We keep hearing the same thing from the cabling installers who fit out offices and data rooms: shielded network sockets take too long to wire, and the tool is always in the other van. I want a shielded RJ45 keystone jack that they can wire, rewire and take out of the panel with bare hands. Getting all eight wires connected shouldn't take more than 70 N from the hand. Plan on 500,000 a year, at a factory cost under €2.50 each.

It has to fit what's already out there. The port takes any plug to IEC 60603-7. The nose is the usual keystone, 14.5 x 16 mm, for panels 1.5 to 1.6 mm thick with openings 19.3 to 19.7 mm high. The fixed cable is screened, 5.5 to 8 mm across, and comes in straight from behind. Its solid wires are 23 to 26 AWG, 0.9 to 1.45 mm over the insulation. We put 24 jacks side by side in a 19-inch panel, so keep it under 18.5 mm wide. Keep it under 35 mm behind the panel, and under 30 g so that a full panel doesn't sag.

Electrically I want Category 6A, so good to 500 MHz, with 1.5 A a contact for powered devices and 1,000 V withstand. The cable's screen and the plug's shield must both be earthed through the jack. It should last 750 pluggings and 20 rewirings, and shrug off a 75 N tug on the patch cord. A pull on the fixed cable mustn't reach the wires. It lives indoors, -10 to +60 °C, and any plastic must be V-0.

**Design reasoning**

**Eight wires, one hand**

The wires set the hardest load. An insulation displacement terminal needs no stripping and no tool at the wire, but the wire has to be forced into its slot. I reckon 20 N a wire, to be tested, so 160 N for eight pressed together. That is more than twice the 70 N I'm allowed, so the jack needs a lever.

I lace the wires into a plastic cap and drive the cap forward 2.2 mm with hinged wings. The fingers press near x = 31 mm (x runs back from the port's face) and the hinge is at 14.9, which gives a 16.1 mm lever. With two wings each drives 80 N. At 15 degrees open, the cap's rounded end touches the wing's ledge about 5.6 mm along from the hinge, and the ledge stands 13.45 mm behind it. With friction of 0.3 the squeeze is 80 x (5.6 + 0.3 x 13.45) / 16.1 = 48 N. Slope and pin friction add a little, so I expect 50 to 60 N.

One wing would save a casting, but it carries all 160 N and needs 100 to 120 N. To bring 120 N down to 70, its lever must grow to 27.6 mm. With rear wall and collar, the jack then ends about 42 mm behind the panel, over the 35 allowed. Two wings it is.

They hinge above and below the port. A hinge with its wing stands 3.6 mm outside the room for the insert (10.7 less 7.1 mm from the axis). At the sides, where that room is 6.5 mm to each side, the jack would be 20.2 mm wide against 18.5.

**Turning the signal round**

Plug contacts stand 1.02 mm apart and the wires need about 3 mm, so something must spread the eight lines. Contacts stamped in one piece with the terminals would be cheapest. But the plug's own crosstalk has to be cancelled for 500 MHz, and that takes coupled plates, which a small four-layer board gives me. I pay for the board.

The board stands across the axis. Lying lengthwise, with four terminals in a row at 3 mm, it would put the last terminal 9 mm further from the cable than the first, and the pairs would differ in length. Across the axis, all eight terminals stand at the same depth, in two rows around the cable.

The spring contacts are phosphor bronze, 0.4 x 0.45 mm, gold over nickel for the 750 pluggings. Each runs forward under the plug, turns back in a bow and slopes up at 22 degrees, so that an entering plug presses it down. Alternate contacts keep their tails 1.75 mm apart in height, which lowers the coupling. I expect 0.7 to 1.4 N on a plug blade. At 1.5 A, about 20 mm of this strip has some 13 milliohms and loses 0.03 W.

The wire terminals are tinned phosphor bronze, 0.38 mm thick with a 0.32 mm slot, for conductors of 0.40 to 0.57 mm. Their tails press into plated holes. Soldering them would mean a second soldering step beside finished plastic, which the cost aim argues against.

**Zinc where the force goes**

The cap's reaction returns through four hinge pins, 40 N each. The pins are 1.65 mm thick at the root and the load sits about 1.0 mm out, so bending is 40 x 1.0 / 0.441 mm³ = 91 MPa. Plated polycarbonate, which would be lighter and shielding too, yields at about 60. Die-cast zinc, which yields at about 220, carries it. The ears around the pins work harder, at an estimated 95 to 140 MPa. Folded steel would be strong enough, but ledges, pins and collar would become separate pieces.

Zinc is heavy: 30 g buys only 4.5 cm³, in an envelope of about 15 cm³. So body and wings are cored out to walls mostly near 1 mm. All three are nickel plated.

I cast the pins onto the wings. Steel pins would add two million small parts a year, and €2.50 has no room for them. Each body knuckle is therefore open at the front. Its lip is cast standing open by 18 degrees and staked down once the pin is in.

Two barbs on a 0.3 mm stainless spring in the upper wing snap into eyes in the lower one. They reach 0.75 mm in, against 0.15 mm of hinge play, and a firm pull bends them out again for rewiring. The same spring has one finger on the body and one on the cable's folded-back screen, so the earth doesn't rely on loose hinges. Two 0.1 mm leaf springs in the port press on the plug's shield.

The wings end in a collar, whose lower half runs on to a flange. A cable tie round cable and lower half is meant to take the pull off the wires. The way through is 8.3 mm high, for cable up to 8. Zinc closed all round wouldn't yield to the tie and would leave a 5.5 mm cable 2.8 mm of play, so the upper wing's half ends ahead of the tie. The lower half is 1.8 mm deep: even a 5.5 mm cable stands 5.5 - 1.8 = 3.7 mm out of it, and the tie presses on it. That leaves only the barbs to hold the wings shut. The pull runs up to 8.1 mm above the lower hinge and the barbs lie 18 mm behind it, so they take up to 8.1 / 18 = 0.45 of the pull; whether they hold has to be tested.

**Clipping into the panel**

A fixed hook on the body goes in first, and a sprung latch on the other side follows. Both stand 1.7 mm in front of the body's stops. I mould the latch in one with the terminal housing, in V-0 polycarbonate, because zinc would not bend that far. Its seat stands 19.8 mm from the nose's far side, so that, at the drawn sizes and without side play, it presses the body on the panel in every opening. At 19.5 mm it would hang loose in the largest ones, and the earth there would be weaker. The price is a latch that bends 1.35 mm instead of 1.05 on its way into a 19.3 mm opening, a push nearly 30% stiffer. A finger releases it. A tug on the patch cord pulls the body's stops against the back of the panel. Inside the port, the plug's catch bears on two shoulders 2.4 mm thick and 1.9 mm high. Even with all of the 75 N on one shoulder, the shear is 75 / (2.4 x 1.9) = 16 MPa, where die-cast zinc bears about 210.

**Making and assembling it**

At 500,000 a year, tooling is cheap per piece. The castings are hot-chamber zinc. Housing, cap and contact carrier are injection moulded with a straight pull, the carrier in glass-filled PBT because it is there when the contacts are soldered. Springs, contacts and terminals come off progressive dies. The board is bought to my layout, and the cable tie is the installer's own, a common releasable one.

The shield springs go into the body first. The contacts are laid in the carrier, and the board is set on their tails and soldered on its bare back. That set slides in from the rear. The terminals are stitched into the housing, then pressed into the board until the housing snaps into the body's side windows. The press force goes straight through board and carrier into the body. The cap follows, then the wings, each slid in 60 degrees open before its lips are staked. Every jack gets an electrical test.

**Against the brief**

- Bare hands: met by layout for pressing the wires in and removal from the panel. For opening the wings, the pull that frees the barbs has to be worked out, as they must also hold against the cable. A releasable tie opens by hand for rewiring; the common ones are 4.8 mm wide, so I leave 5 mm between wing and flange, where 4 would shut them out. The installer still needs cutters to strip the jacket and trim the wire ends; whether these are acceptable is for the buyer to say. Hand force under 70 N: 50 to 60 N estimated near x = 31 mm, to be tested. On the last grip rib, at 25.7 mm, it is at least 48 x 16.1 / 10.8 = 72 N, so the ribs must move back.
- Cost under €2.50: not costed. Cast pins, press-fit tails and snaps serve it.
- Port to IEC 60603-7: drawn 11.9 x 6.8 mm; still to be checked against the standard's limits, and plugs to be gauged.
- Nose 14.5 x 16 mm: met; draft makes it slightly narrower at the face.
- Panel 1.5 to 1.6 mm: missed with a thick board. The gap is drawn at 1.7 mm, but the latch's housing sits on the board, whose usual 10% tolerance moves it back 0.16 mm and leaves 1.54. The latch's barb must move forward. Openings 19.3 to 19.7 mm: met, with about 0.85 mm of latch overlap. The latch stays bent by 0.5 mm in the smallest and at most 0.1 mm in the largest, which the terminal block's side play can use up; the block needs a closer fit or the latch a higher seat.
- Cable 5.5 to 8 mm: passes the collar, with only 0.3 mm to spare at 8; to be tested with the screen folded back.
- Wires 23 to 26 AWG: to be tested. Insulation of 0.9 to 1.45 mm fits the cap's notches, 1.5 mm wide and pinching to 0.8.
- Width: met, 16.6 mm, plus about 0.1 mm of side play at each wing. Depth behind the panel: met, under 31 mm. Mass: met, 24 g.
- Category 6A: missed. Between pairs 3-6 and 4-5 I expect near-end crosstalk loss of 43 to 46 dB at 250 MHz against 46, and 28 to 29 at 500 against 34. Far-end crosstalk and return loss also fall short. The long contacts set the limit, so the way from plug blade to board must get shorter; how short has to be worked out, and it may cost spring travel. The model that follows doesn't have this yet, and that holds up its release. I print no category on it until samples are measured and tuned.
- 1.5 A: to be tested. 1,000 V: to be tested; cut wire ends lie 0.6 mm from the zinc, 0.5 mm if a wing sits to one side, and the contacts' bows only 0.42 mm from each other.
- Both shields earthed: met by layout; contact resistance to be tested, above all in a 19.7 mm opening, where the latch presses least, and also after long storage at 60 °C, because the bent plastic latch slackens.
- 750 pluggings and 20 rewirings: to be tested. 23 AWG spreads the terminals slightly for good, so thinner wire may sit loose afterwards. That stays open: the slot must spring back further, or the buyer must agree to rewiring with the same gauge.
- 75 N on the patch cord: met at the port's shoulders, with 16 MPa. Pull on the fixed cable: to be tested with the tie, which now bears on every cable from 5.5 mm up; the open question is whether the barbs hold.
- -10 to +60 °C: to be tested. V-0 plastics: specified; the grades' ratings must be checked at the thinnest walls, 0.3 mm in the cap and the contact carrier.

Three weak spots remain. The wings' walls are only about 0.6 mm thick over the wire ends, the price of that clearance. The open lower wing rests on the plastic latch, which bears only about 15 N at the wing's end; it needs a firm stop on the body. And staking strains the plating on the lips, so first samples need a look there.

design.py (build123d, millimetres) builds the pieces and their assembly, and ends with product, the parts list, where each made piece names the folder of its shop programs. Its other words: bodies: what moves as one, the first standing still; joins: how the copies of a body hold; joints: a tree, each at 0 in the pose drawn; after: joints that move first; holds_by: the pair that keeps a setting, or hand, or load; flexible: thin and springy; stops: copies that meet at the end of a range; order: each copy with the way it comes from, and how far; show: about six seconds of the product at work; set: formed after fitting; comes_out: pulls right out; bends: pressed aside as the other moves; part_of: the larger machine; limbs: a latch, tab or flap that bends as part of its piece; yearly: how many are made in a year; spec: the ratings, loads, sizes and flows of such a product; turn: leaves its place by turning; tools: tool points with their payload.

FILE: design.py
"""Shielded tool-free RJ45 keystone jack. x runs from the port's face to the cable, the panel latch is at -y, and z = 0 is the plane of symmetry."""
from math import copysign, cos, radians, sin, tan

from build123d import *


DRAFT, CORE_DRAFT, SHUT_OFF = 0.6, 1.0, 2.5  # SHUT_OFF: the lean of edges along which the mould halves meet
EDGE_R, ROOT_R = 0.25, 0.4
HALF_W = 8.3

# Body: keystone nose, side pads that stop against the panel, windows for the housing's barbs
NOSE_Y, NOSE_Z = 8.0, 7.25
PAD_X, BODY_END = 9.8, 16.1
PAD_BEVEL_X, PAD_END_Y = 13.5, 6.5
WINDOW_Y, WINDOW_X0, WINDOW_X1, WINDOW_Z = 2.5, 12.8, 14.2, 7.3
BEAD_X, BEAD_W, BEAD_H, BEAD_Z = 12.8, 0.8, 0.55, 7.15
PANEL_X = 8.1  # keystone: hook and barb stand 1.7 before the pads, for a panel of 1.5 to 1.6
HOOK_X, HOOK_H, HOOK_Z, HOOK_LEAD = 5.5, 1.2, 4.0, 0.3
SHOULDER_X, SHOULDER_H = 11.6, 0.8  # low at its face, so that the jack can tilt in the panel
# RJ45 jack to IEC 60603-7; the plug's nose has room as far as SEAT_X, where the insert sits
PORT_Y, PORT_Z = 3.4, 5.95
STEP_Y, STEP_Z, KEY_Y, KEY_Z = 5.0, 3.15, 6.9, 2.03
CATCH_X, PLUG_STOP_X, SEAT_X = 2.4, 8.5, 10.9
PITCH = 1.02
# Rooms behind the port; wall and sill keep the IEC 60603-7 clearance from the contacts' bows
BAY_X, BAY_Z, SILL = 0.8, 4.6, 0.8
ROOM_Y, ROOM_Z = 7.1, 6.5
GROOVE_Y = 1.35
CORE_OUT_X, CORE_OUT_Y, CORE_OUT_R = 4.5, 5.15, 0.95

# Hinges
PIVOT_X, PIVOT_Y, EAR_R, EAR_ANGLE = 14.9, 8.9, 1.3, 27
PIN_D, PIN_END_D, EYE_D, PIN_Z, GUSSET_Y, SADDLE_Y = 1.65, 1.45, 1.8, 5.7, 4.0, 8.2
LIP_RAISE = 18  # degrees that each knuckle's lip stands open as cast
KNUCKLE_X0, KNUCKLE_X1, KNUCKLE_Y, KNUCKLE_Z0, KNUCKLE_Z1 = 14.3, 17.9, 10.4, 5.5, 7.2
BLOCK_X, BLOCK_Y, BLOCK_Z, BLOCK_STEP, TONGUE_X, TONGUE_Z = 13.6, 9.65, 2.5, 0.4, 18.8, 1.1

# Wings
WING_Y, WEB_Y, WEB_X, INNER_Z = 10.7, 9.85, 18.4, 7.45
SEAM, WING_X = 0.15, 16.35
PRESS_X, PRESS_R, LEDGE_T, LEDGE_Z = 28.35, 0.8, 1.2, 5.15  # the ledges that drive the cap home
WIRE_RELIEF = (1.1, 6.0, 7.63)  # grooves that keep the cut wire ends 0.6 from the zinc
HOOK_WING_END, WALL = 32.55, 1.1
LATCH_WING_END, CORNER_X, CORNER_Y = 34.15, 31.6, 4.3
POCKET_X, POCKET_Y, POCKET_Z, POCKET_R, SPINE_Z, SPINE_R = 29.2, 1.9, 7.5, 4.0, 3.05, 2.0
TAB_X, TAB_Y, TAB_Z = 32.7, 4.0, 5.3
TAB_EYE = (0.5, 2.95, 6.1, 7.4)
TOOTH_Y, TOOTH_ANGLE, NOTCH_Z = 1.1, 28, (5.7, 7.4)
PEG_X, PEG_Z, PEG_D, PEG_HEAD_D, PEG_HEAD_H = 28.7, 3.4, 1.2, 1.9, 0.4
CORNER_CUT = 0.9
GRIP_X, GRIP_PITCH, GRIP_L, GRIP_STEP, GRIP_W, GRIP_H = 21.7, 2.0, 5.2, 2.0, 0.5, 0.2
CABLE_Y, CRADLE_Y, CABLE_R = -0.45, -0.85, 4.35  # a bore of 8.3, in which the wing spring presses on screened cable of 5.5 to 8
FLANGE_X, COLLAR_END, FLANGE_R, FLANGE_TIP_R = 39.2, 40.15, 6.5, 0.6  # 5 behind the latch wing, for a releasable tie of 4.8
COLLAR_R, COLLAR_EDGE, COLLAR_STEP, COLLAR_PAD_X, COLLAR_PAD_H = 5.25, 3.0, 0.08, 36.8, 0.45
CRADLE_EDGE = 0.6

# Wing spring: catch and earth strap in one
SPRING_T, SPRING_R, SPRING_X0, SPRING_X1 = 0.3, 1.2, 21.4, 23.0
ARM_ZS, ARM_END_Y = (1.7, 3.1, 3.6, 4.2, 5.0, 5.75), 0.9  # the steps of the catch arms' edges
BARB_H, BARB_ANGLE, BARB_CREST = 0.75, 5, 0.2  # the barbs stand off their arms, so that a firm pull on the latch wing bends them out of the eyes
EARTH_Z, EARTH_ANGLE = 1.2, 20
SCREEN_ZS = (1.2, 0.85, 0.45)

# Board
BOARD_X, BOARD_T, BOARD_Y, BOARD_Z, BOARD_R = 12.4, 1.6, 7.0, 6.0, 0.8
BOARD_BACK = BOARD_X + BOARD_T
CONTACT_HOLE, IDC_HOLE, TAIL_OUT = 0.75, 0.95, 0.6

# Spring contacts, 0.7 to 1.4 N on an IEC 60603-7 plug, and their carrier
CONTACT_T, CONTACT_W, CONTACT_R = 0.4, 0.45, 0.8
OUTER_ROW, INNER_ROW, JOG_ANGLE = -5.85, -4.1, 45
BOW_X, BOW_W, BOW_END_X, BOW_TAPER, BOW_FLAT = 2.8, 0.6, 4.7, 0.7, 0.8
SLOPE, BEAM_L = 22, 8.1
CARRIER_Y, CARRIER_Z, RIB_TOP, GATE_Y = 7.05, 4.4, -5.55, 6.5
CHEEK_X, CHEEK_Y, CHEEK_T = 9.1, 1.1, 1.1
COMB_Y, COMB_T, SLOT_W, TAIL_HOLE = -2.6, 0.8, 0.52, (0.65, 0.4)

# Shield springs
SHIELD_T, SHIELD_W, SHIELD_R, SHIELD_BARB = 0.1, 2.3, 1.0, 0.03
SHIELD_FOOT, SHIELD_RISE, SHIELD_ANGLE, SHIELD_TOE = 2.1, 0.75, 12.5, 0.3

# IDC terminals for 23 to 26 AWG, with eye-of-the-needle tails
IDC_T, IDC_W, IDC_BARB, IDC_SLOT, IDC_MOUTH = 0.38, 2.2, 0.08, 0.32, 1.3
IDC_TAIL_W, IDC_BELLY_L, IDC_EYE_W, IDC_EYE_L = 1.05, 0.7, 0.32, 1.4
IDC_TIP_X, IDC_THROAT_X, IDC_ROOT_X = 24.3, 23.5, 19.4
IDC_Z, IDC_YS = 4.8, (-4.7, -1.7, 1.7, 4.7)

# IDC housing
FLOOR_X0, FLOOR_X1, FLOOR_Y, FLOOR_Z = 19.0, 20.2, 8.0, 7.2
PLASTIC_WALL, PLAY, LEAD_IN = 1.0, 0.1, 0.4
SNAP_X, SNAP_Y, SNAP_GAP, SNAP_BARB, SNAP_T = 13.3, 2.5, 0.8, 0.45, 0.75
SNAP_PLAY = 0.25  # behind the barbs, so that they snap in over the thickest board
TOWER_X, TOWER_Y, TOWER_T = 24.5, 6.9, 2.1
WIRE_SLOT, WIRE_FLOOR_X, WIRE_X = 1.55, 21.3, 22.5  # WIRE_X: where a terminated wire lies
KEY_POST_Z = 2.0
# Panel latch: its seat presses on the edge of a keystone opening of 19.3 to 19.7
LATCH_Z, LATCH_GAP_Z, LATCH_GAP_X = 5.3, 2.75, 10.8
LATCH_TIP_X, LATCH_TIP_Y, LATCH_SEAT_Y, LATCH_BARB_Y, LATCH_T = 5.6, 10.9, 11.8, 12.65, 1.4
LATCH_KNEE, LATCH_ROOT_X = (17.0, 11.0), 19.8

# Wire cap, for cores of 0.9 to 1.45 over the insulation
CAP_PLATE, CAP_Z, CAP_HOLE_Y = 1.2, 6.9, 4.4
CAP_NOTCH, CAP_PINCH, PINCH_T, STUFFER_W = 1.5, 0.8, 0.3, 1.2
CAP_RIB_Z, CAP_RIB_T, NOSE_R, CAP_RELIEF = 5.65, 1.4, 1.2, 0.5
CAP_STROKE, CAP_RESERVE = 2.2, 0.2  # the reserve is left to the cap's seat when the wings are shut
CAP_FLOOR_X = TOWER_X + CAP_RESERVE

CONTACT_ZS = [(3.5 - k) * PITCH for k in range(8)]  # pin 1 first
CONTACT_PADS = [((OUTER_ROW, INNER_ROW)[k % 2], z) for k, z in enumerate(CONTACT_ZS)]
IDC_PADS = [(IDC_YS[k], side * IDC_Z) for k, side in ((0, 1), (1, 1), (3, -1), (2, 1), (3, 1), (2, -1), (1, -1), (0, -1))]
SIDES = (1, -1)
ON_BASE = (Align.CENTER, Align.CENTER, Align.MIN)
ADD, CUT, KEEP = Mode.ADD, Mode.SUBTRACT, Mode.INTERSECT


def lean(length, angle=DRAFT):
    return length * tan(radians(angle))


def rect(u0, u1, v0, v1, r=0):
    return [(u0, v0, r), (u1, v0, r), (u1, v1, r), (u0, v1, r)]


def centred(u, v, r=0):
    return rect(-u, u, -v, v, r)


def mirrored(half):
    """An outline from its half at v > 0."""
    return half + [(u, -v, *r) for u, v, *r in reversed(half)]


def prism(axis, start, end, outline, draft=0):
    """A sketch of corners (u, v, radius) across the axis at start, extruded to end and narrowing by the draft."""
    way = 1 if end > start else -1
    normal, u_dir, flip = {"x": ((1, 0, 0), (0, 1, 0), way), "y": ((0, 1, 0), (1, 0, 0), -way), "z": ((0, 0, 1), (1, 0, 0), way)}[axis]
    corners = [(u, flip * v) for u, v, *_ in outline]
    if sum(a[0] * b[1] - a[1] * b[0] for a, b in zip(corners, corners[1:] + corners[:1])) < 0:
        corners.reverse()
    rounds = [((u, flip * v, 0), *r) for u, v, *r in outline if any(r)]
    with BuildPart() as part:
        with BuildSketch() as sketch:
            Polygon(*corners, align=None)
            for corner, r in [] if draft else rounds:
                fillet(sketch.vertices().sort_by_distance(corner)[0], r)
        extrude(amount=abs(end - start), taper=draft)
        for corner, r in rounds if draft else []:
            fillet(part.edges().filter_by(lambda e: e.center().Z > 0.01).sort_by_distance(corner)[0], r)
    return Plane(Vector(normal) * start, u_dir, Vector(normal) * way) * part.part


def pair(solid, mode=ADD):
    """A feature and its mirror image on the other side of the jack."""
    add([solid, solid.mirror(Plane.XY)], mode=mode)


def shell_half(x0, x1, y, half_y, half_z, edge, r=0):
    """The part of an oval about the cable that lies beyond y = -edge, its two corners rounded."""
    with BuildPart() as part:
        with BuildSketch(Plane.YZ.offset(x0)) as sketch:
            with Locations((y, 0)):
                Circle(half_z) if half_y == half_z else Ellipse(half_y, half_z)
            split(bisect_by=Plane.YZ.offset(-edge), keep=Keep.BOTTOM)
            if r:
                fillet(sketch.vertices().group_by(Axis.X)[-1], r)
        extrude(amount=x1 - x0)
        if r:
            fillet(part.edges().group_by(Axis.X)[-1] + part.edges().group_by(Axis.X)[0], 0.15)
    return part.part


def strip(start, heading, edges, steps, t, r):
    """A formed strip between two z edges. Steps along its middle are a flat, a bend in degrees to the left, and any edges that the flat tapers to."""
    at, way, up = Vector(start), Vector(1, 0).rotate(Axis.Z, heading), Vector(0, 0, 1)
    with BuildPart() as part:
        for flat, bend, *taper in steps:
            z0, z1 = taper or edges
            with BuildSketch(Plane(at, way, way.cross(up))):
                Polygon((0, edges[0]), (flat, z0), (flat, z1), (0, edges[1]), align=None)
            extrude(amount=t / 2, both=True)
            at, edges = at + way * flat, (z0, z1)
            if bend:
                centre = at + up.cross(way) * copysign(r + t / 2, bend)
                with BuildSketch(Plane(at + up * (z0 + z1) / 2, up, way)):
                    Rectangle(z1 - z0, t)
                revolve(axis=Axis(centre, up * bend), revolution_arc=abs(bend))
                at, way = centre + (at - centre).rotate(Axis.Z, bend), way.rotate(Axis.Z, bend)
    return part.part


def slant(rise, angle, r):
    """The flat and the run of a strip that steps aside by rise, between two bends of middle radius r."""
    a = radians(angle)
    flat = (rise - 2 * r * (1 - cos(a))) / sin(a)
    return flat, 2 * r * sin(a) + flat * cos(a)


def plug_room():
    """The RJ45 port, from the face to the plug's stops."""
    g = lean(PLUG_STOP_X)
    return prism("x", 0, PLUG_STOP_X, centred(PORT_Y + g, PORT_Z + g, 0.2), DRAFT)


def arm_channels():
    """The way of the housing's arms; where it runs out under the pads, it opens the windows."""
    g = lean(BODY_END - WINDOW_X0, CORE_DRAFT)
    return prism("x", BODY_END, WINDOW_X0, centred(WINDOW_Y + g, WINDOW_Z + g), CORE_DRAFT)


def make_body():
    with BuildPart() as body:
        # Keystone nose, and side pads that stop against the panel
        face = NOSE_Z - lean(PAD_X)
        add(prism("y", -NOSE_Y, NOSE_Y, mirrored([(0, face), (PAD_X, NOSE_Z), (PAD_X, HALF_W - lean(BODY_END - PAD_X)), (BODY_END, HALF_W)])))
        add(prism("z", -HALF_W, HALF_W, mirrored([(0, NOSE_Y), (PAD_BEVEL_X, NOSE_Y, 0.5), (BODY_END, PAD_END_Y, 0.5)])), mode=KEEP)
        pair(prism("x", PAD_X, WINDOW_X1, rect(-WINDOW_Y, WINDOW_Y, NOSE_Z, 2 * HALF_W), DRAFT), CUT)
        nose = [e for e in body.edges() if e.center().X < PAD_X - 1]
        fillet(nose + [e for e in body.edges() if abs(e.center().Z) > HALF_W - 0.1], EDGE_R)
        add(prism("x", BOARD_X, BODY_END, centred(NOSE_Y, KNUCKLE_Z1)))
        # Latch side: a bead, and the block and tongue between the latch's legs
        add(prism("y", -NOSE_Y, -NOSE_Y - BEAD_H, rect(BEAD_X - BEAD_W / 2, BEAD_X + BEAD_W / 2, -BEAD_Z, BEAD_Z, 0.3), CORE_DRAFT))
        fillet(body.edges().group_by(Axis.Y)[0], 0.2)
        step_x, step_y = BLOCK_X + BLOCK_STEP, BLOCK_STEP * 1.5 - BLOCK_Y
        add(prism("z", -BLOCK_Z, BLOCK_Z, [(BLOCK_X, -NOSE_Y), (BLOCK_X, step_y, 0.3), (step_x, step_y), (step_x, -BLOCK_Y, 0.5), (BODY_END, -BLOCK_Y), (BODY_END, -NOSE_Y)]))
        add(prism("x", BODY_END, TONGUE_X, rect(-BLOCK_Y, -NOSE_Y, -TONGUE_Z, TONGUE_Z), CORE_DRAFT))
        # Hook side: fixed keystone hook, panel shoulder and an apron up to the wing
        top = NOSE_Y + HOOK_H
        add(prism("z", -HOOK_Z, HOOK_Z, [(HOOK_X, NOSE_Y), (PANEL_X - 3 * HOOK_LEAD, top), (PANEL_X - HOOK_LEAD, top), (PANEL_X, top - HOOK_LEAD), (PANEL_X, NOSE_Y)]))
        add(prism("z", -HOOK_Z, HOOK_Z, [(PAD_X, NOSE_Y), (PAD_X, NOSE_Y + SHOULDER_H), (PAD_X + 2 * HOOK_LEAD, top), (SHOULDER_X, top, 0.3), (SHOULDER_X, NOSE_Y)]))
        add(prism("x", BODY_END, TONGUE_X, rect(ROOM_Y, NOSE_Y, -KNUCKLE_Z0, KNUCKLE_Z0)))
        # Four hooked knuckles. The root behind each pin bears the termination load; the pin goes in from the front, between lip and saddle,
        # and the lip is then staked down
        knuckle = [(BODY_END, GUSSET_Y), (BODY_END, NOSE_Y), (BLOCK_X, NOSE_Y), (BLOCK_X, SADDLE_Y, 0.15), (PIVOT_X, SADDLE_Y), (KNUCKLE_X0, PIVOT_Y),
                   (KNUCKLE_X0, KNUCKLE_Y, 0.3), (KNUCKLE_X1, KNUCKLE_Y, 0.6), (KNUCKLE_X1, ROOM_Y)]
        for side in SIDES:
            pair(prism("z", KNUCKLE_Z0, KNUCKLE_Z1, [(x, side * y, *r) for x, y, *r in knuckle]))
            with BuildSketch(Plane.XY.offset(KNUCKLE_Z0), Plane.XY.offset(-KNUCKLE_Z1)):
                with Locations((PIVOT_X, side * PIVOT_Y)):
                    Circle(EYE_D / 2)
            extrude(amount=KNUCKLE_Z1 - KNUCKLE_Z0, mode=CUT)
        # Cored from the front: the RJ45 port as far as the plug's stops, and the steps for its latch
        add(plug_room(), mode=CUT)
        add(prism("x", 0, CATCH_X, mirrored([(0, STEP_Z), (STEP_Y, STEP_Z), (STEP_Y, KEY_Z), (KEY_Y, KEY_Z)])), mode=CUT)
        # Cored from the rear: latch channel, carrier bay with a sill that guards the contacts' bows, spring grooves, heavy corners
        g = lean(SEAT_X - CATCH_X, CORE_DRAFT)
        add(prism("x", SEAT_X, CATCH_X, rect(0, KEY_Y + g, -STEP_Z - g, STEP_Z + g, 0.3), CORE_DRAFT), mode=CUT)
        sill = prism("z", -HALF_W, HALF_W, [(BAY_X, -PORT_Y), (BAY_X + SILL, -PORT_Y), (BAY_X, -PORT_Y - SILL)])
        add(prism("x", SEAT_X, BAY_X, rect(-ROOM_Y, 0, -BAY_Z, BAY_Z, 0.3), DRAFT) - sill, mode=CUT)
        add(prism("x", SEAT_X, BAY_X, centred(GROOVE_Y, ROOM_Z), DRAFT), mode=CUT)
        with Locations(*[Plane.YZ.offset(CORE_OUT_X) * Pos(CORE_OUT_Y, side * CORE_OUT_Y) for side in SIDES]):
            Cone(CORE_OUT_R - lean(SEAT_X - CORE_OUT_X, 2), CORE_OUT_R, SEAT_X - CORE_OUT_X, align=ON_BASE, mode=CUT)
        # Room for the insert, whose floor backs the rows of terminals, and the channels that open the windows
        g = lean(TONGUE_X - SEAT_X, CORE_DRAFT)
        add(prism("x", TONGUE_X, SEAT_X, centred(ROOM_Y + g, ROOM_Z + g, ROOT_R), CORE_DRAFT), mode=CUT)
        add(arm_channels(), mode=CUT)
    return body.part


def wing_front():
    """The side wall's outline from the seam round the ear to the web."""
    slope, front = radians(EAR_ANGLE), PIVOT_X - EAR_R
    ear_y = EAR_R / cos(slope) - PIVOT_Y
    elbow = ear_y + (WING_X - PIVOT_X) * tan(slope)
    return [(WING_X + lean(-elbow, SHUT_OFF), -SEAM, 0.5), (WING_X, elbow, 0.2), (front, ear_y - EAR_R * tan(slope), EAR_R - 0.1),
            (front, 0.15 - PIVOT_Y - EAR_R, EAR_R - 0.1), (WEB_X - 0.5, -WING_Y, 5)]


def wing_blank(rear, room_end):
    """What both wings share, drawn on the latch side: a channel with ears, pivot pins and three grip ribs."""
    with BuildPart() as wing:
        add(prism("z", -HALF_W, HALF_W, wing_front() + rear))
        add(prism("x", 0, COLLAR_END, mirrored([(-WING_Y, HALF_W - lean(WING_Y + TAB_Y)), (TAB_Y, HALF_W)])), mode=KEEP)
        fillet([e for f in wing.faces() if abs(f.normal_at().Z) > 0.9 for e in f.edges()], EDGE_R)
        room = prism("y", 0, -WEB_Y, rect(0, room_end, -INNER_Z, INNER_Z, 0.6), CORE_DRAFT).solid()
        add(room.fillet(ROOT_R, room.edges().group_by(Axis.Y)[0]), mode=CUT)
        half, depth, z = WIRE_RELIEF
        add(prism("y", 0, -depth, rect(WIRE_X - half, WIRE_X + half, -z, z), CORE_DRAFT), mode=CUT)
        ear_z = INNER_Z - lean(WEB_Y - 2 * ROOT_R, CORE_DRAFT)
        add(prism("y", 2 * ROOT_R - WEB_Y, -WING_Y, rect(0, WEB_X, -ear_z, ear_z, 0.25)), mode=CUT)
        # Pivot pins, tapered so that they bear next to the ears. No bar joins them: the wing goes on last, over the panel latch
        with Locations(Pos(PIVOT_X, -PIVOT_Y, PIN_Z), Pos(PIVOT_X, -PIVOT_Y, -PIN_Z) * Rot(180, 0, 0)):
            Cone(PIN_END_D / 2, PIN_D / 2, INNER_Z - PIN_Z, align=ON_BASE)
        for k in range(3):
            x, z = GRIP_X + k * GRIP_PITCH, (GRIP_L + k * GRIP_STEP) / 2
            add(prism("y", -WING_Y, -WING_Y - GRIP_H, rect(x - GRIP_W / 2, x + GRIP_W / 2, -z, z, 0.15), 20))
    return wing.part


def cable_bore(y, r=CABLE_R):
    """The cable's way out, open toward the other wing."""
    with BuildPart() as bore:
        with BuildSketch(Plane.YZ.offset(PRESS_X - 1)):
            with Locations((y, 0)):
                Circle(r)
                Rectangle(r, 2 * r, align=(Align.MIN, Align.CENTER))
        extrude(amount=COLLAR_END - PRESS_X + 1)
    return bore.part

def make_latch_wing():
    rear = [(CORNER_X, -WING_Y, 1.3), (LATCH_WING_END, -CORNER_Y, 1.0), (LATCH_WING_END, TAB_Y, 0.4), (TAB_X, TAB_Y, 0.8),
            (TAB_X, CORNER_CUT, 0.3), (TAB_X - CORNER_CUT, -SEAM, 0.3)]
    with BuildPart() as wing:
        add(wing_blank(rear, PRESS_X))
        # Spine between two corner pockets, whose floors are the ledges that press the cap
        spine = [(POCKET_X, -WING_Y), (LATCH_WING_END - 0.25, -WING_Y, SPINE_R), (LATCH_WING_END, -CORNER_Y), (LATCH_WING_END, -POCKET_Y), (POCKET_X, -POCKET_Y)]
        add(prism("z", -SPINE_Z - 1, SPINE_Z + 1, spine))
        g = lean(WING_Y - POCKET_Y, CORE_DRAFT)
        section = [(-WING_Y, SPINE_Z), (-POCKET_Y, SPINE_Z + g, POCKET_R), (-POCKET_Y, POCKET_Z - g), (-WING_Y, POCKET_Z)]
        floor = [(POCKET_X - 1, -WING_Y - 1), (POCKET_X - 1, -WING_Y), (POCKET_X, -WING_Y, 0.7), (POCKET_X + g, 0), (COLLAR_END, 0), (COLLAR_END, -WING_Y - 1)]
        pair(prism("x", PRESS_X - 1, COLLAR_END, section) & prism("z", 0, HALF_W, floor), CUT)
        add(prism("y", CABLE_Y, -WEB_Y, rect(PRESS_X - 1, LATCH_WING_END - SPINE_R / 2 - 0.3, 0.7 - SPINE_Z, SPINE_Z - 0.7, 0.8), CORE_DRAFT), mode=CUT)
        # Collar with a slight step, a tapering pad and the flange that keeps the installer's cable tie on
        root = LATCH_WING_END - PLAY
        add(shell_half(root, FLANGE_X, CABLE_Y, COLLAR_R, COLLAR_R, COLLAR_EDGE))
        add(shell_half(root, COLLAR_PAD_X, CABLE_Y, COLLAR_R + COLLAR_STEP, COLLAR_R + COLLAR_STEP, COLLAR_EDGE))
        add(shell_half(FLANGE_X, COLLAR_END, CABLE_Y, FLANGE_R, FLANGE_R, COLLAR_EDGE, FLANGE_TIP_R))
        with BuildPart(mode=Mode.PRIVATE) as pad:
            with Locations(Plane.YZ.offset(root) * Pos(CABLE_Y, 0)):
                Cone(COLLAR_R + COLLAR_PAD_H, COLLAR_R + COLLAR_STEP / 2, COLLAR_PAD_X - root, align=ON_BASE)
            add(prism("x", 0, COLLAR_END, rect(-WING_Y, -CORNER_Y, -SPINE_Z, SPINE_Z)), mode=KEEP)
        add(pad.part)
        add(cable_bore(CABLE_Y), mode=CUT)
        # Two stiff tabs whose eyes catch the wing spring's barbs
        add(prism("y", TAB_Y, -SEAM, rect(PRESS_X, COLLAR_END, -TAB_Z - PLAY, TAB_Z + PLAY), CORE_DRAFT), mode=CUT)
        pair(prism("x", TAB_X - CORNER_CUT, LATCH_WING_END, rect(*TAB_EYE, 0.2)), CUT)
        # Sockets for the other wing's teeth
        front = HOOK_WING_END - WALL - PLAY
        socket = [(front, SEAM), (front + lean(TOOTH_Y + SEAM, TOOTH_ANGLE), -TOOTH_Y), (TAB_X, -TOOTH_Y), (TAB_X + PLAY, SEAM)]
        add(prism("z", -TAB_Z - PLAY, TAB_Z + PLAY, socket), mode=CUT)
    return wing.part


def pegs(start, height, d):
    """Two round studs that stand on the hook wing's web, from start over it."""
    with BuildPart() as studs:
        with BuildSketch(Plane.XZ.offset(WEB_Y - start)):
            with Locations(*[(PEG_X, side * PEG_Z) for side in SIDES]):
                Circle(d / 2)
        extrude(amount=-height)
    return studs.part


def barb_notch():
    """A barb's way through the hook wing's rear wall, behind a tab."""
    return prism("y", 0, -TAB_EYE[1] - 2 * PLAY, rect(HOOK_WING_END - 2 * WALL, TAB_X, *NOTCH_Z), CORE_DRAFT)


def make_hook_wing():
    """Drawn on the latch side, and turned over in the jack."""
    corner, inside = HOOK_WING_END - CORNER_CUT, HOOK_WING_END - WALL
    rear = [(HOOK_WING_END - 0.25, -WING_Y, 1.3), (HOOK_WING_END, -SEAM - CORNER_CUT, 0.4), (corner, -SEAM, 0.4)]
    with BuildPart() as wing:
        add(wing_blank(rear, inside))
        # Two ledges on the side walls press the cap
        g = lean(WEB_Y, CORE_DRAFT)
        ledge = prism("z", 0, INNER_Z + ROOT_R, [(PRESS_X - g, -WEB_Y), (PRESS_X + LEDGE_T + g, -WEB_Y), (PRESS_X + LEDGE_T, -SEAM), (PRESS_X, -SEAM, PRESS_R / 2)])
        pair(ledge & prism("y", -WEB_Y, -SEAM, rect(0, COLLAR_END, LEDGE_Z, HALF_W), DRAFT))
        # Two teeth stop in the other wing's sockets, and keep the pair from rocking off the catch
        tooth = [(inside, -2 * CORNER_CUT), (inside, -SEAM), (inside + lean(TOOTH_Y + SEAM, TOOTH_ANGLE), TOOTH_Y), (HOOK_WING_END, TOOTH_Y), (HOOK_WING_END, -2 * CORNER_CUT)]
        add(prism("z", -TAB_Z, TAB_Z, tooth))
        # Cradle over the cable, which ends ahead of the tie, so that the tie binds the cable onto the latch wing's collar
        add(shell_half(corner, LATCH_WING_END - PLAY, -CRADLE_Y, COLLAR_R, COLLAR_R, CRADLE_EDGE))
        add(cable_bore(-CRADLE_Y), mode=CUT)
        # Notches for the wing spring's barbs, and the two pegs that are staked over it
        pair(barb_notch(), CUT)
        add(pegs(0, SPRING_T, PEG_D))
        add(pegs(SPRING_T, PEG_HEAD_H, PEG_HEAD_D))
    return wing.part


def wing_spring_strips():
    """The edges at the root and the steps of the earth finger, the screen finger, a catch arm and its barb."""
    r, (z0, z1, z2, z3, z4, z5), (root, waist, tip) = SPRING_R + SPRING_T / 2, ARM_ZS, SCREEN_ZS
    earth = [(PLAY, EARTH_ANGLE), (slant(WEB_Y - NOSE_Y - SPRING_T, EARTH_ANGLE, r)[0], -2 * EARTH_ANGLE), (0.3, 0)]
    # The screen finger's knee stays clear of the thickest cable, which bears on its tip
    screen = [(0.3, -18), (2.4, -70, -waist, waist), (4.1, 64), (5.6, 0, -tip, tip)]
    # The arm lies along the rear wall, whose draft it follows
    wall, length = HOOK_WING_END - WALL, WEB_Y - SPRING_T - SPRING_R - ARM_END_Y
    bend_x, barb_w = wall - lean(length + ARM_END_Y, CORE_DRAFT) - SPRING_T - SPRING_R, TAB_EYE[1] - PLAY - ARM_END_Y
    web, leg = bend_x - SPRING_X1, length - barb_w
    arm = [(web / 2, 0, z0, z4), (web / 2, CORE_DRAFT - 90), (leg / 2, 0, z0, z5), (leg / 2, 0, z2, z5), (barb_w, 0, z3, z5)]
    reach = TAB_X + BARB_H - wall - SPRING_R
    crest = barb_w - lean(reach, BARB_ANGLE)
    barb = [(PLAY, 90), (reach, 0, crest - BARB_CREST, crest)]
    return ((-EARTH_Z, EARTH_Z), earth), ((-root, root), screen), ((z1, z4), arm), ((0, barb_w), barb)


def make_wing_spring():
    y, (earth, screen, arm, barb) = WEB_Y - SPRING_T / 2, wing_spring_strips()
    with BuildPart() as spring:
        add(prism("y", WEB_Y - SPRING_T, WEB_Y, rect(SPRING_X0, SPRING_X1, -ARM_ZS[4], ARM_ZS[4])))
        # One finger presses on the body and one on the cable's folded-back screen
        add(strip((SPRING_X0, y), 180, *earth, SPRING_T, SPRING_R))
        add(strip((SPRING_X1, y), 0, *screen, SPRING_T, SPRING_R))
        # Two arms, each with a barb bent up from its edge, which snaps into a tab's eye
        leaf = strip((SPRING_X1, y), 0, *arm, SPRING_T, SPRING_R)
        end = leaf.faces().sort_by(Axis.Y)[0]
        edge = Plane((end.center().X, end.center().Y, ARM_ZS[-1] - PLAY), (0, 0, 1), -end.normal_at())
        pair(leaf + edge * strip((0, 0), 0, *barb, SPRING_T, SPRING_R))
        with BuildSketch(Plane.XZ.offset(-WEB_Y)):
            with Locations(*[(PEG_X, side * PEG_Z) for side in SIDES]):
                Circle((PEG_D + PLAY) / 2)
        extrude(amount=SPRING_T, mode=CUT)
    return spring.part


def latch_outline():
    """The panel latch from the side: root, knee, seat, barb, ramp, and back along its underside."""
    (knee_x, knee_y), root_y = LATCH_KNEE, ROOM_Y - PLAY
    under = LATCH_SEAT_Y - LATCH_T
    return [(LATCH_ROOT_X, -root_y), (LATCH_ROOT_X, -FLOOR_Y), (knee_x, -knee_y, 3.0), (PANEL_X, -LATCH_SEAT_Y), (PANEL_X, -LATCH_BARB_Y), (PANEL_X - 0.3, -LATCH_BARB_Y),
            (LATCH_TIP_X, -LATCH_TIP_Y), (LATCH_TIP_X, 0.3 - LATCH_TIP_Y), (PANEL_X, -under), (knee_x - 0.55, LATCH_T - 0.1 - knee_y, 1.8), (FLOOR_X0 - 0.6, -root_y)]


def latch_plan():
    """The latch's width, less the U between its legs."""
    gap = mirrored([(LATCH_GAP_X, LATCH_GAP_Z - 0.1, LATCH_GAP_Z - 0.2), (FLOOR_X1, LATCH_GAP_Z)])
    return prism("x", FLOOR_X1, LATCH_TIP_X, centred(2 * LATCH_BARB_Y, LATCH_Z), SHUT_OFF), prism("y", -2 * LATCH_BARB_Y, 0, gap)


def make_idc_housing():
    skirt_y, skirt_z = ROOM_Y - PLAY / 2, ROOM_Z - PLAY / 2
    with BuildPart() as housing:
        # Floor, and the skirt that keeps the board in
        add(prism("x", FLOOR_X0, BOARD_BACK, centred(skirt_y, skirt_z, 0.6), DRAFT))
        add(prism("x", BOARD_BACK, FLOOR_X0, centred(skirt_y - PLASTIC_WALL - PLAY, skirt_z - PLASTIC_WALL - PLAY, 0.3), DRAFT), mode=CUT)
        add(prism("x", BOARD_BACK, FLOOR_X0, centred(SNAP_Y + SNAP_GAP, HALF_W), DRAFT), mode=CUT)
        add(prism("x", BOARD_BACK, BOARD_BACK + TAIL_OUT + 0.5, rect(-ROOM_Y, 0, -CARRIER_Z, CARRIER_Z)), mode=CUT)
        add(prism("x", FLOOR_X0, FLOOR_X1, centred(FLOOR_Y, FLOOR_Z, 0.5)))
        # Two arms, relieved over the board, whose barbs snap into the body's windows
        catch, crest = WINDOW_X1 - SNAP_PLAY, FLOOR_Z + SNAP_BARB
        arm = [(FLOOR_X0, FLOOR_Z - PLASTIC_WALL - PLAY), (FLOOR_X0, FLOOR_Z), (catch, FLOOR_Z + PLAY / 2), (catch, crest), (catch - 0.15, crest), (SNAP_X, FLOOR_Z),
               (SNAP_X, FLOOR_Z - SNAP_T), (catch, FLOOR_Z - SNAP_T), (catch + LEAD_IN, FLOOR_Z - PLASTIC_WALL)]
        pair(prism("y", -SNAP_Y, SNAP_Y, arm) & prism("x", FLOOR_X0, SNAP_X, centred(SNAP_Y, 2 * HALF_W), SHUT_OFF))
        # Two towers, chamfered for the cap, with wire slots and funnelled pockets for the terminals; the post that keys the cap
        pair(prism("x", FLOOR_X1, TOWER_X, rect(-TOWER_Y, TOWER_Y, IDC_Z - TOWER_T / 2, IDC_Z + TOWER_T / 2, 0.5), DRAFT))
        chamfer(housing.edges().group_by(Axis.X)[-1], LEAD_IN)
        w, t = IDC_W / 2 + PLAY / 2, IDC_T / 2 + 0.04
        pocket = mirrored([(FLOOR_X0, t + LEAD_IN * 0.7), (FLOOR_X0 + LEAD_IN, t), (TOWER_X, t)])
        for y in IDC_YS:
            pair(prism("x", TOWER_X, WIRE_FLOOR_X, rect(y - WIRE_SLOT / 2, y + WIRE_SLOT / 2, IDC_Z - TOWER_T, IDC_Z + TOWER_T), DRAFT), CUT)
            pair(Pos(0, 0, IDC_Z) * prism("y", y - w, y + w, pocket), CUT)
        add(prism("x", FLOOR_X1, TOWER_X - 0.3, rect(FLOOR_Y - PLASTIC_WALL - 2 * PLAY, FLOOR_Y, -KEY_POST_Z, KEY_POST_Z), DRAFT))
        # Keystone panel latch on two legs
        width, gap = latch_plan()
        with BuildPart(mode=Mode.PRIVATE) as latch:
            add(prism("z", -HALF_W, HALF_W, latch_outline()))
            add(width, mode=KEEP)
            fillet([e for f in latch.faces() if abs(f.normal_at().Z) > 0.9 for e in f.edges() if e.center().X < LATCH_ROOT_X - 0.1 and e.center().Y < -ROOM_Y], 0.15)
            add(gap, mode=CUT)
        add(latch.part)
    return housing.part


def make_wire_cap():
    front, plate, wall = FLOOR_X1 + CAP_RESERVE + PLAY, CAP_FLOOR_X + CAP_PLATE, PLASTIC_WALL + PLAY
    z0, z1, end = IDC_Z - TOWER_T / 2, IDC_Z + TOWER_T / 2, TOWER_Y
    floor, well = WIRE_X + STUFFER_W / 2, z0 - wall
    with BuildPart() as cap:
        # The wires are cut flush with its sides
        add(prism("x", plate, front, centred(FLOOR_Y + PLAY, CAP_Z + PLAY / 2, 0.6), DRAFT))
        # Chamfered channels for the towers, and the well where the pairs fan out, open at one end for the key post
        g = lean(CAP_FLOOR_X - front)
        pair(prism("x", front, CAP_FLOOR_X, rect(-end - 2 * g, end + 2 * g, z0 - 2 * g, z1 + 2 * g, 0.4), DRAFT), CUT)
        chamfer([e for wire in cap.faces().sort_by(Axis.X)[0].inner_wires() for e in wire.edges()], LEAD_IN / 2)
        add(prism("x", front, CAP_FLOOR_X, rect(-end, NOSE_Y + 1, -well, well, 0.5), DRAFT), mode=CUT)
        # Flared notches, with thin ribs in each wall that pinch the insulation, and stuffers that push each wire on both sides of its terminal
        w, p, s = CAP_NOTCH / 2, CAP_PINCH / 2, STUFFER_W / 2
        notch = prism("z", 0, HALF_W, mirrored([(front, w + LEAD_IN / 3), (front + LEAD_IN, w + g), (floor, w, s)]))
        pinch = prism("z", 0, HALF_W, mirrored([(front, w + LEAD_IN), (front + 3 * LEAD_IN, p + g / 2), (floor, p)]))
        for z in (z0 - wall / 2, z1 + wall / 2):
            notch -= prism("z", z - PINCH_T / 2, z + PINCH_T / 2, centred(COLLAR_END, WING_Y)) - pinch
        stuffer = prism("x", CAP_FLOOR_X, floor + 0.02, rect(-s, s, z0 - 0.3, z1 + 0.3), DRAFT)
        stuffer -= prism("z", IDC_Z - IDC_T / 2 - PLAY, IDC_Z + IDC_T / 2 + PLAY, centred(COLLAR_END, WING_Y))
        for y in IDC_YS:
            pair(Pos(0, y) * notch, CUT)
            pair(Pos(0, y) * stuffer)
        # Ribbed back, hollow in the middle, so that the wings' ledges bear on its rounded ends close to the pivots; a gap for the screen finger
        rib, y = CAP_RIB_Z + CAP_RIB_T / 2, FLOOR_Y - PLAY
        nose = PRESS_X - lean(y - NOSE_R, CORE_DRAFT)
        half = [(plate, y), (nose, y, NOSE_R), (nose, y - 2 * NOSE_R), (nose - CAP_RELIEF, y / 2)]
        add(prism("x", plate, PRESS_X, centred(WING_Y, rib), DRAFT) & prism("z", -HALF_W, HALF_W, mirrored(half)))
        add(prism("x", PRESS_X, plate, centred(y - wall, rib - CAP_RIB_T, 0.5), DRAFT), mode=CUT)
        add(prism("x", PRESS_X, plate, rect(0, WING_Y, -well, well), DRAFT), mode=CUT)
        # The divided hole for the pairs
        for side in SIDES:
            near, far, z = CABLE_Y + side * wall / 2, CABLE_Y + side * CAP_HOLE_Y, well - PLAY
            add(prism("x", CAP_FLOOR_X, plate, mirrored([(near, z), (far, z, z - 0.2)])), mode=CUT)
    return cap.part


def make_contact_carrier():
    floor, front = OUTER_ROW - CONTACT_T / 2, BAY_X + PLAY
    tip = make_outer_contact().bounding_box().max.Y
    g = lean(SEAT_X - front)
    with BuildPart() as carrier:
        # Plate between body and board, which takes the termination load, with holes for the terminals' tails; one edge stands back for the gate
        add(prism("x", BOARD_X, SEAT_X, rect(-CARRIER_Y, GATE_Y, PLAY / 2 - ROOM_Z, ROOM_Z - PLAY / 2, 0.6), DRAFT))
        half_y, half_z = TAIL_HOLE
        for y, z in IDC_PADS:
            add(prism("x", SEAT_X, BOARD_X, rect(y - half_y, y + half_y, z - half_z, z + half_z, 0.2)), mode=CUT)
        # Tongue under the contacts, with grooves that keep their bows apart; slots for their tails, and the comb against whose bar their tips are preloaded
        add(prism("x", SEAT_X, front, rect(-CARRIER_Y, RIB_TOP, -CARRIER_Z, CARRIER_Z), DRAFT))
        for y, z in CONTACT_PADS:
            z0, z1 = z - SLOT_W / 2, z + SLOT_W / 2
            add(prism("x", front, SEAT_X, rect(floor - g, INNER_ROW, z0 - g, z1 + g), DRAFT), mode=CUT)
            add(prism("x", SEAT_X, BOARD_X, rect(y - CONTACT_T / 2, y + CONTACT_T / 2 + PLAY, z0, z1)), mode=CUT)
            add(prism("x", SEAT_X, BOARD_X, rect(COMB_Y, tip, z0, z1)), mode=CUT)
        add(prism("x", SEAT_X + COMB_T, BOARD_X, rect(COMB_Y, tip, CONTACT_ZS[-1] - SLOT_W / 2, CONTACT_ZS[0] + SLOT_W / 2)), mode=CUT)
        # Two chamfered cheeks, outside the plug's nose, clamp the shield springs' feet
        foot = ROOM_Z - SHIELD_T
        cheek = prism("x", SEAT_X, CHEEK_X, rect(-CHEEK_Y, CHEEK_Y, foot - CHEEK_T, foot), DRAFT).solid()
        pair(cheek.chamfer(LEAD_IN, None, cheek.edges().group_by(Axis.X)[0]))
    return carrier.part


def contact_strip(row):
    """From the tail's end to the tip. The rows lie apart as far as the bow, against crosstalk; the bow, which stays under the plug, is wider than the beam."""
    tail, w, wide = BOARD_BACK + TAIL_OUT, CONTACT_W / 2, BOW_W / 2
    ramp, run = slant(row - OUTER_ROW, JOG_ANGLE, CONTACT_R + CONTACT_T / 2)
    leg = [(tail - BOW_END_X, 0)] if row == OUTER_ROW else [(tail - BOW_END_X - run, JOG_ANGLE), (ramp, -JOG_ANGLE)]
    bow = [(BOW_TAPER, 0, -wide, wide), (BOW_END_X - BOW_TAPER - BOW_X, -180), (BOW_FLAT, SLOPE)]
    return (-w, w), [*leg, *bow, (BOW_TAPER, 0, -w, w), (BEAM_L - BOW_TAPER, 0)]


def make_outer_contact():
    return strip((BOARD_BACK + TAIL_OUT, OUTER_ROW), 180, *contact_strip(OUTER_ROW), CONTACT_T, CONTACT_R)


def make_inner_contact():
    return strip((BOARD_BACK + TAIL_OUT, INNER_ROW), 180, *contact_strip(INNER_ROW), CONTACT_T, CONTACT_R)


def shield_strip():
    """A foot whose barbs keep it in its groove until the carrier comes, a low arch that the plug's shield presses, and a toe that slides on the wall."""
    w, barb, third = SHIELD_W / 2, GROOVE_Y + SHIELD_BARB, SHIELD_FOOT / 3
    flank = slant(SHIELD_RISE, SHIELD_ANGLE, SHIELD_R + SHIELD_T / 2)[0]
    foot = [(third / 2, 0, -barb, barb), (third, 0), (third, 0, -w, w), (third / 2, SHIELD_ANGLE)]
    return (-w, w), [*foot, (flank, -2 * SHIELD_ANGLE), (flank, SHIELD_ANGLE), (SHIELD_TOE, 0)]


def make_shield_spring():
    return strip((0, SHIELD_T / 2), 0, *shield_strip(), SHIELD_T, SHIELD_R)


def idc_outline():
    """The flat terminal, its shoulder on y = 0: pointed tail, blade with a barb for the housing, bevelled mouth and slot."""
    tip, throat, root, barb = (x - BOARD_BACK for x in (IDC_TIP_X, IDC_THROAT_X, IDC_ROOT_X, FLOOR_X0 + LEAD_IN))
    w, tail, land = IDC_W / 2, IDC_TAIL_W / 2, (BOARD_T - IDC_BELLY_L) / 2
    half = [(tail / 2, -BOARD_T - TAIL_OUT), (tail, land - BOARD_T), (tail, -land), (tail - PLAY, 0), (w, 0), (w, barb), (w + IDC_BARB, barb), (w, barb + LEAD_IN),
            (w, tip - 0.3), (w - 0.2, tip), (IDC_MOUTH / 2, tip), (IDC_SLOT / 2, throat), (IDC_SLOT / 2, root, IDC_SLOT / 2 - 0.01)]
    return half + [(-u, *rest) for u, *rest in reversed(half)]

def make_idc_terminal():
    with BuildPart() as terminal:
        add(prism("z", 0, IDC_T, idc_outline()))
        with BuildSketch():
            with Locations((0, -BOARD_T / 2)):
                SlotOverall(IDC_EYE_L, IDC_EYE_W, rotation=90)
        extrude(amount=IDC_T, mode=CUT)
    return terminal.part

def make_board():
    with BuildPart() as board:
        with BuildSketch():
            RectangleRounded(2 * BOARD_Y, 2 * BOARD_Z, BOARD_R)
            for pads, d in ((CONTACT_PADS, CONTACT_HOLE), (IDC_PADS, IDC_HOLE)):
                with Locations(*pads):
                    Circle(d / 2, mode=CUT)
        extrude(amount=BOARD_T)
    return board.part


if __name__ == "__main__":
    jack, over = Pos(0, 0, HALF_W), Rot(180, 0, 0)
    outer, inner, idc, shield = make_outer_contact(), make_inner_contact(), make_idc_terminal(), make_shield_spring()
    in_groove = Pos(SEAT_X, 0, -ROOM_Z) * Rot(0, DRAFT, 0) * Rot(0, 0, 180) * Rot(90, 0, 0)
    assembly = Compound(children=[
        jack * make_body(),  # Body-1
        jack * make_latch_wing(),  # Latch wing-1
        jack * over * make_hook_wing(),  # Hook wing-1
        jack * make_wing_spring(),  # Wing spring-1
        jack * make_idc_housing(),  # IDC housing-1
        jack * make_wire_cap(),  # Wire cap-1
        jack * make_contact_carrier(),  # Contact carrier-1
        jack * Plane.YZ.offset(BOARD_X).location * make_board(),  # Board-1
        *[jack * Pos(0, 0, z) * outer for z in CONTACT_ZS[::2]],  # Outer contact
        *[jack * Pos(0, 0, z) * inner for z in CONTACT_ZS[1::2]],  # Inner contact
        *[jack * Pos(BOARD_BACK, y, z - IDC_T / 2) * Rot(0, 0, -90) * idc for y, z in IDC_PADS],  # IDC terminal
        *[jack * turn * in_groove * shield for turn in (Rot(), over)],  # Shield spring
    ])

CONTACTS = [f"{kind} contact-{n}" for n in range(1, 5) for kind in ("Outer", "Inner")]
TERMINALS = [f"IDC terminal-{n}" for n in range(1, 9)]
LATCH_OPEN, HOOK_OPEN = 112, 148  # light stops: the latch wing comes to lie on the panel latch, the hook wing on the shoulder
REAR, FRONT = [1, 0, 0], [-1, 0, 0]

product = {
    "name": "Shielded tool-free RJ45 keystone jack",
    "yearly": 500000,
    "part_of": "patch panel",
    "pieces": {
        "Body": {"folder": "body", "material": "zinc", "finish": "nickel", "set": True},
        "Latch wing": {"folder": "latch_wing", "material": "zinc", "finish": "nickel"},
        "Hook wing": {"folder": "hook_wing", "material": "zinc", "finish": "nickel", "set": True},
        "Wing spring": {"folder": "wing_spring", "material": "stainless spring steel 301", "finish": "stainless steel", "flexible": True},
        "IDC housing": {"folder": "idc_housing", "material": "PC V0", "finish": "white plastic"},
        "Wire cap": {"folder": "wire_cap", "material": "PC V0", "finish": "white plastic"},
        "Contact carrier": {"folder": "contact_carrier", "material": "PBT-GF30 V0", "finish": "white plastic"},
        "Board": {"folder": "board", "material": "FR4"},
        "Outer contact": {"folder": "outer_contact", "material": "phosphor bronze", "finish": "gold", "flexible": True},
        "Inner contact": {"folder": "inner_contact", "material": "phosphor bronze", "finish": "gold", "flexible": True},
        "IDC terminal": {"folder": "idc_terminal", "material": "phosphor bronze", "finish": "tin"},
        "Shield spring": {"folder": "shield_spring", "material": "stainless spring steel 301", "finish": "stainless steel", "flexible": True},
    },
    "bodies": {"body": ["Body-1"], "latch wing": ["Latch wing-1"], "hook wing": ["Hook wing-1", "Wing spring-1"], "cap": ["Wire cap-1"]},
    "joins": [*[[contact, "Board-1", "solder"] for contact in CONTACTS], *[[terminal, seat, "press"] for terminal in TERMINALS for seat in ("Board-1", "IDC housing-1")],
              ["IDC housing-1", "Body-1", "snap"], ["Hook wing-1", "Wing spring-1", "stake"]],
    # Wires, cable and tie are the installer's and aren't drawn
    "joints": [
        {"name": "latch wing", "type": "hinge", "on": "body", "moves": "latch wing", "at": [PIVOT_X, -PIVOT_Y, HALF_W], "axis": [0, 0, -1], "range": [0, LATCH_OPEN],
         "holds_by": ["Wing spring-1", "Latch wing-1"]},
        {"name": "hook wing", "type": "hinge", "on": "body", "moves": "hook wing", "at": [PIVOT_X, PIVOT_Y, HALF_W], "axis": [0, 0, 1], "range": [0, HOOK_OPEN],
         "after": {"latch wing": 90}, "holds_by": ["Wing spring-1", "Latch wing-1"]},
        {"name": "cap", "type": "slide", "on": "body", "moves": "cap", "at": [TOWER_X, 0, HALF_W], "axis": REAR, "range": [-CAP_RESERVE, 10],
         "after": {"latch wing": 90, "hook wing": 90}, "comes_out": True},
    ],
    "stops": [{"joint": "latch wing", "at": 0, "between": ["Latch wing-1", "Hook wing-1"]}, {"joint": "latch wing", "at": LATCH_OPEN, "between": ["Latch wing-1", "latch"]},
              {"joint": "hook wing", "at": HOOK_OPEN, "between": ["Hook wing-1", "Body-1"]}, {"joint": "cap", "at": -CAP_RESERVE, "between": ["Wire cap-1", "IDC housing-1"]}],
    "bends": [["Wing spring-1", "Latch wing-1"], ["Wing spring-1", "Body-1"]],
    "limbs": [{"name": "latch", "of": "IDC housing-1", "box": [[LATCH_TIP_X - 1, -LATCH_BARB_Y - 1, -KNUCKLE_Z0], [WEB_X, -NOSE_Y, KNUCKLE_Z0]],
               "at": [WEB_X, -PIVOT_Y, 0], "axis": [0, 0, -1], "range": [0, 8.5]}],
    "order": [
        {"put": ["Body-1"]},
        {"put": ["Shield spring-1", "Shield spring-2"], "from": REAR, "travel": 20},
        # The contacts are soldered on the board's bare back; the terminals are stitched into the housing, and a punch on their tips presses them into the board
        {"group": "contact set", "steps": [{"put": ["Contact carrier-1"]}, {"put": CONTACTS, "from": FRONT, "travel": 15}, {"put": ["Board-1"], "from": REAR, "travel": 5}]},
        {"group": "terminal block", "steps": [{"put": ["IDC housing-1"]}, {"put": TERMINALS, "from": FRONT, "travel": 15}]},
        {"put": ["@contact set"], "from": REAR, "travel": 20},
        {"put": ["@terminal block"], "from": REAR, "travel": 20},
        {"put": ["Wire cap-1"], "from": REAR, "travel": 10},
        {"group": "sprung wing", "steps": [{"put": ["Hook wing-1"]}, {"put": ["Wing spring-1"], "from": [0, -1, 0], "travel": 15}]},
        # Each wing, held open, slides its pins under the knuckles' raised lips
        *[{"put": [wing], "turn": {"at": [PIVOT_X, side * PIVOT_Y, HALF_W], "axis": [0, 0, side], "angle": 60}, "path": [[-1.4, side * 0.5, 0], [0, side * 20, 0]]}
          for wing, side in (("@sprung wing", 1), ("Latch wing-1", -1))],
    ],
    "show": [{"move": {"latch wing": 100}, "seconds": 0.8}, {"move": {"hook wing": 100}, "seconds": 0.7},
             {"move": {"cap": 10}, "seconds": 0.6}, {"move": {"cap": CAP_STROKE}, "seconds": 0.6}, {"move": {"latch wing": 25, "hook wing": 25}, "seconds": 0.8},
             *[{"move": {"latch wing": angle, "hook wing": angle, "cap": cap}, "seconds": 0.5, "steady": True} for angle, cap in ((17, 1.1), (9, 0.4), (0, 0))],
             {"move": {"latch": 8.5}, "seconds": 0.5}, {"move": {"latch": 0}, "seconds": 0.5}],
    "spec": {"mates": [["Body-1", "RJ45 jack"], ["Body-1", "keystone jack"]],
             "swap": {"pull": REAR, "grip": "Latch wing-1", "release": "latch", "tools": False},
             "amps": {"Outer contact-1": 1.5, "Inner contact-1": 1.5, "IDC terminal-1": 1.5},
             "size": [40, 23.5, 16.6], "grams": 24, "celsius": [-10, 60],
             "loads": [{"on": "Body-1", "newtons": 75, "way": FRONT, "at": [CATCH_X, (STEP_Y + KEY_Y) / 2, HALF_W + KEY_Z]}]},
}
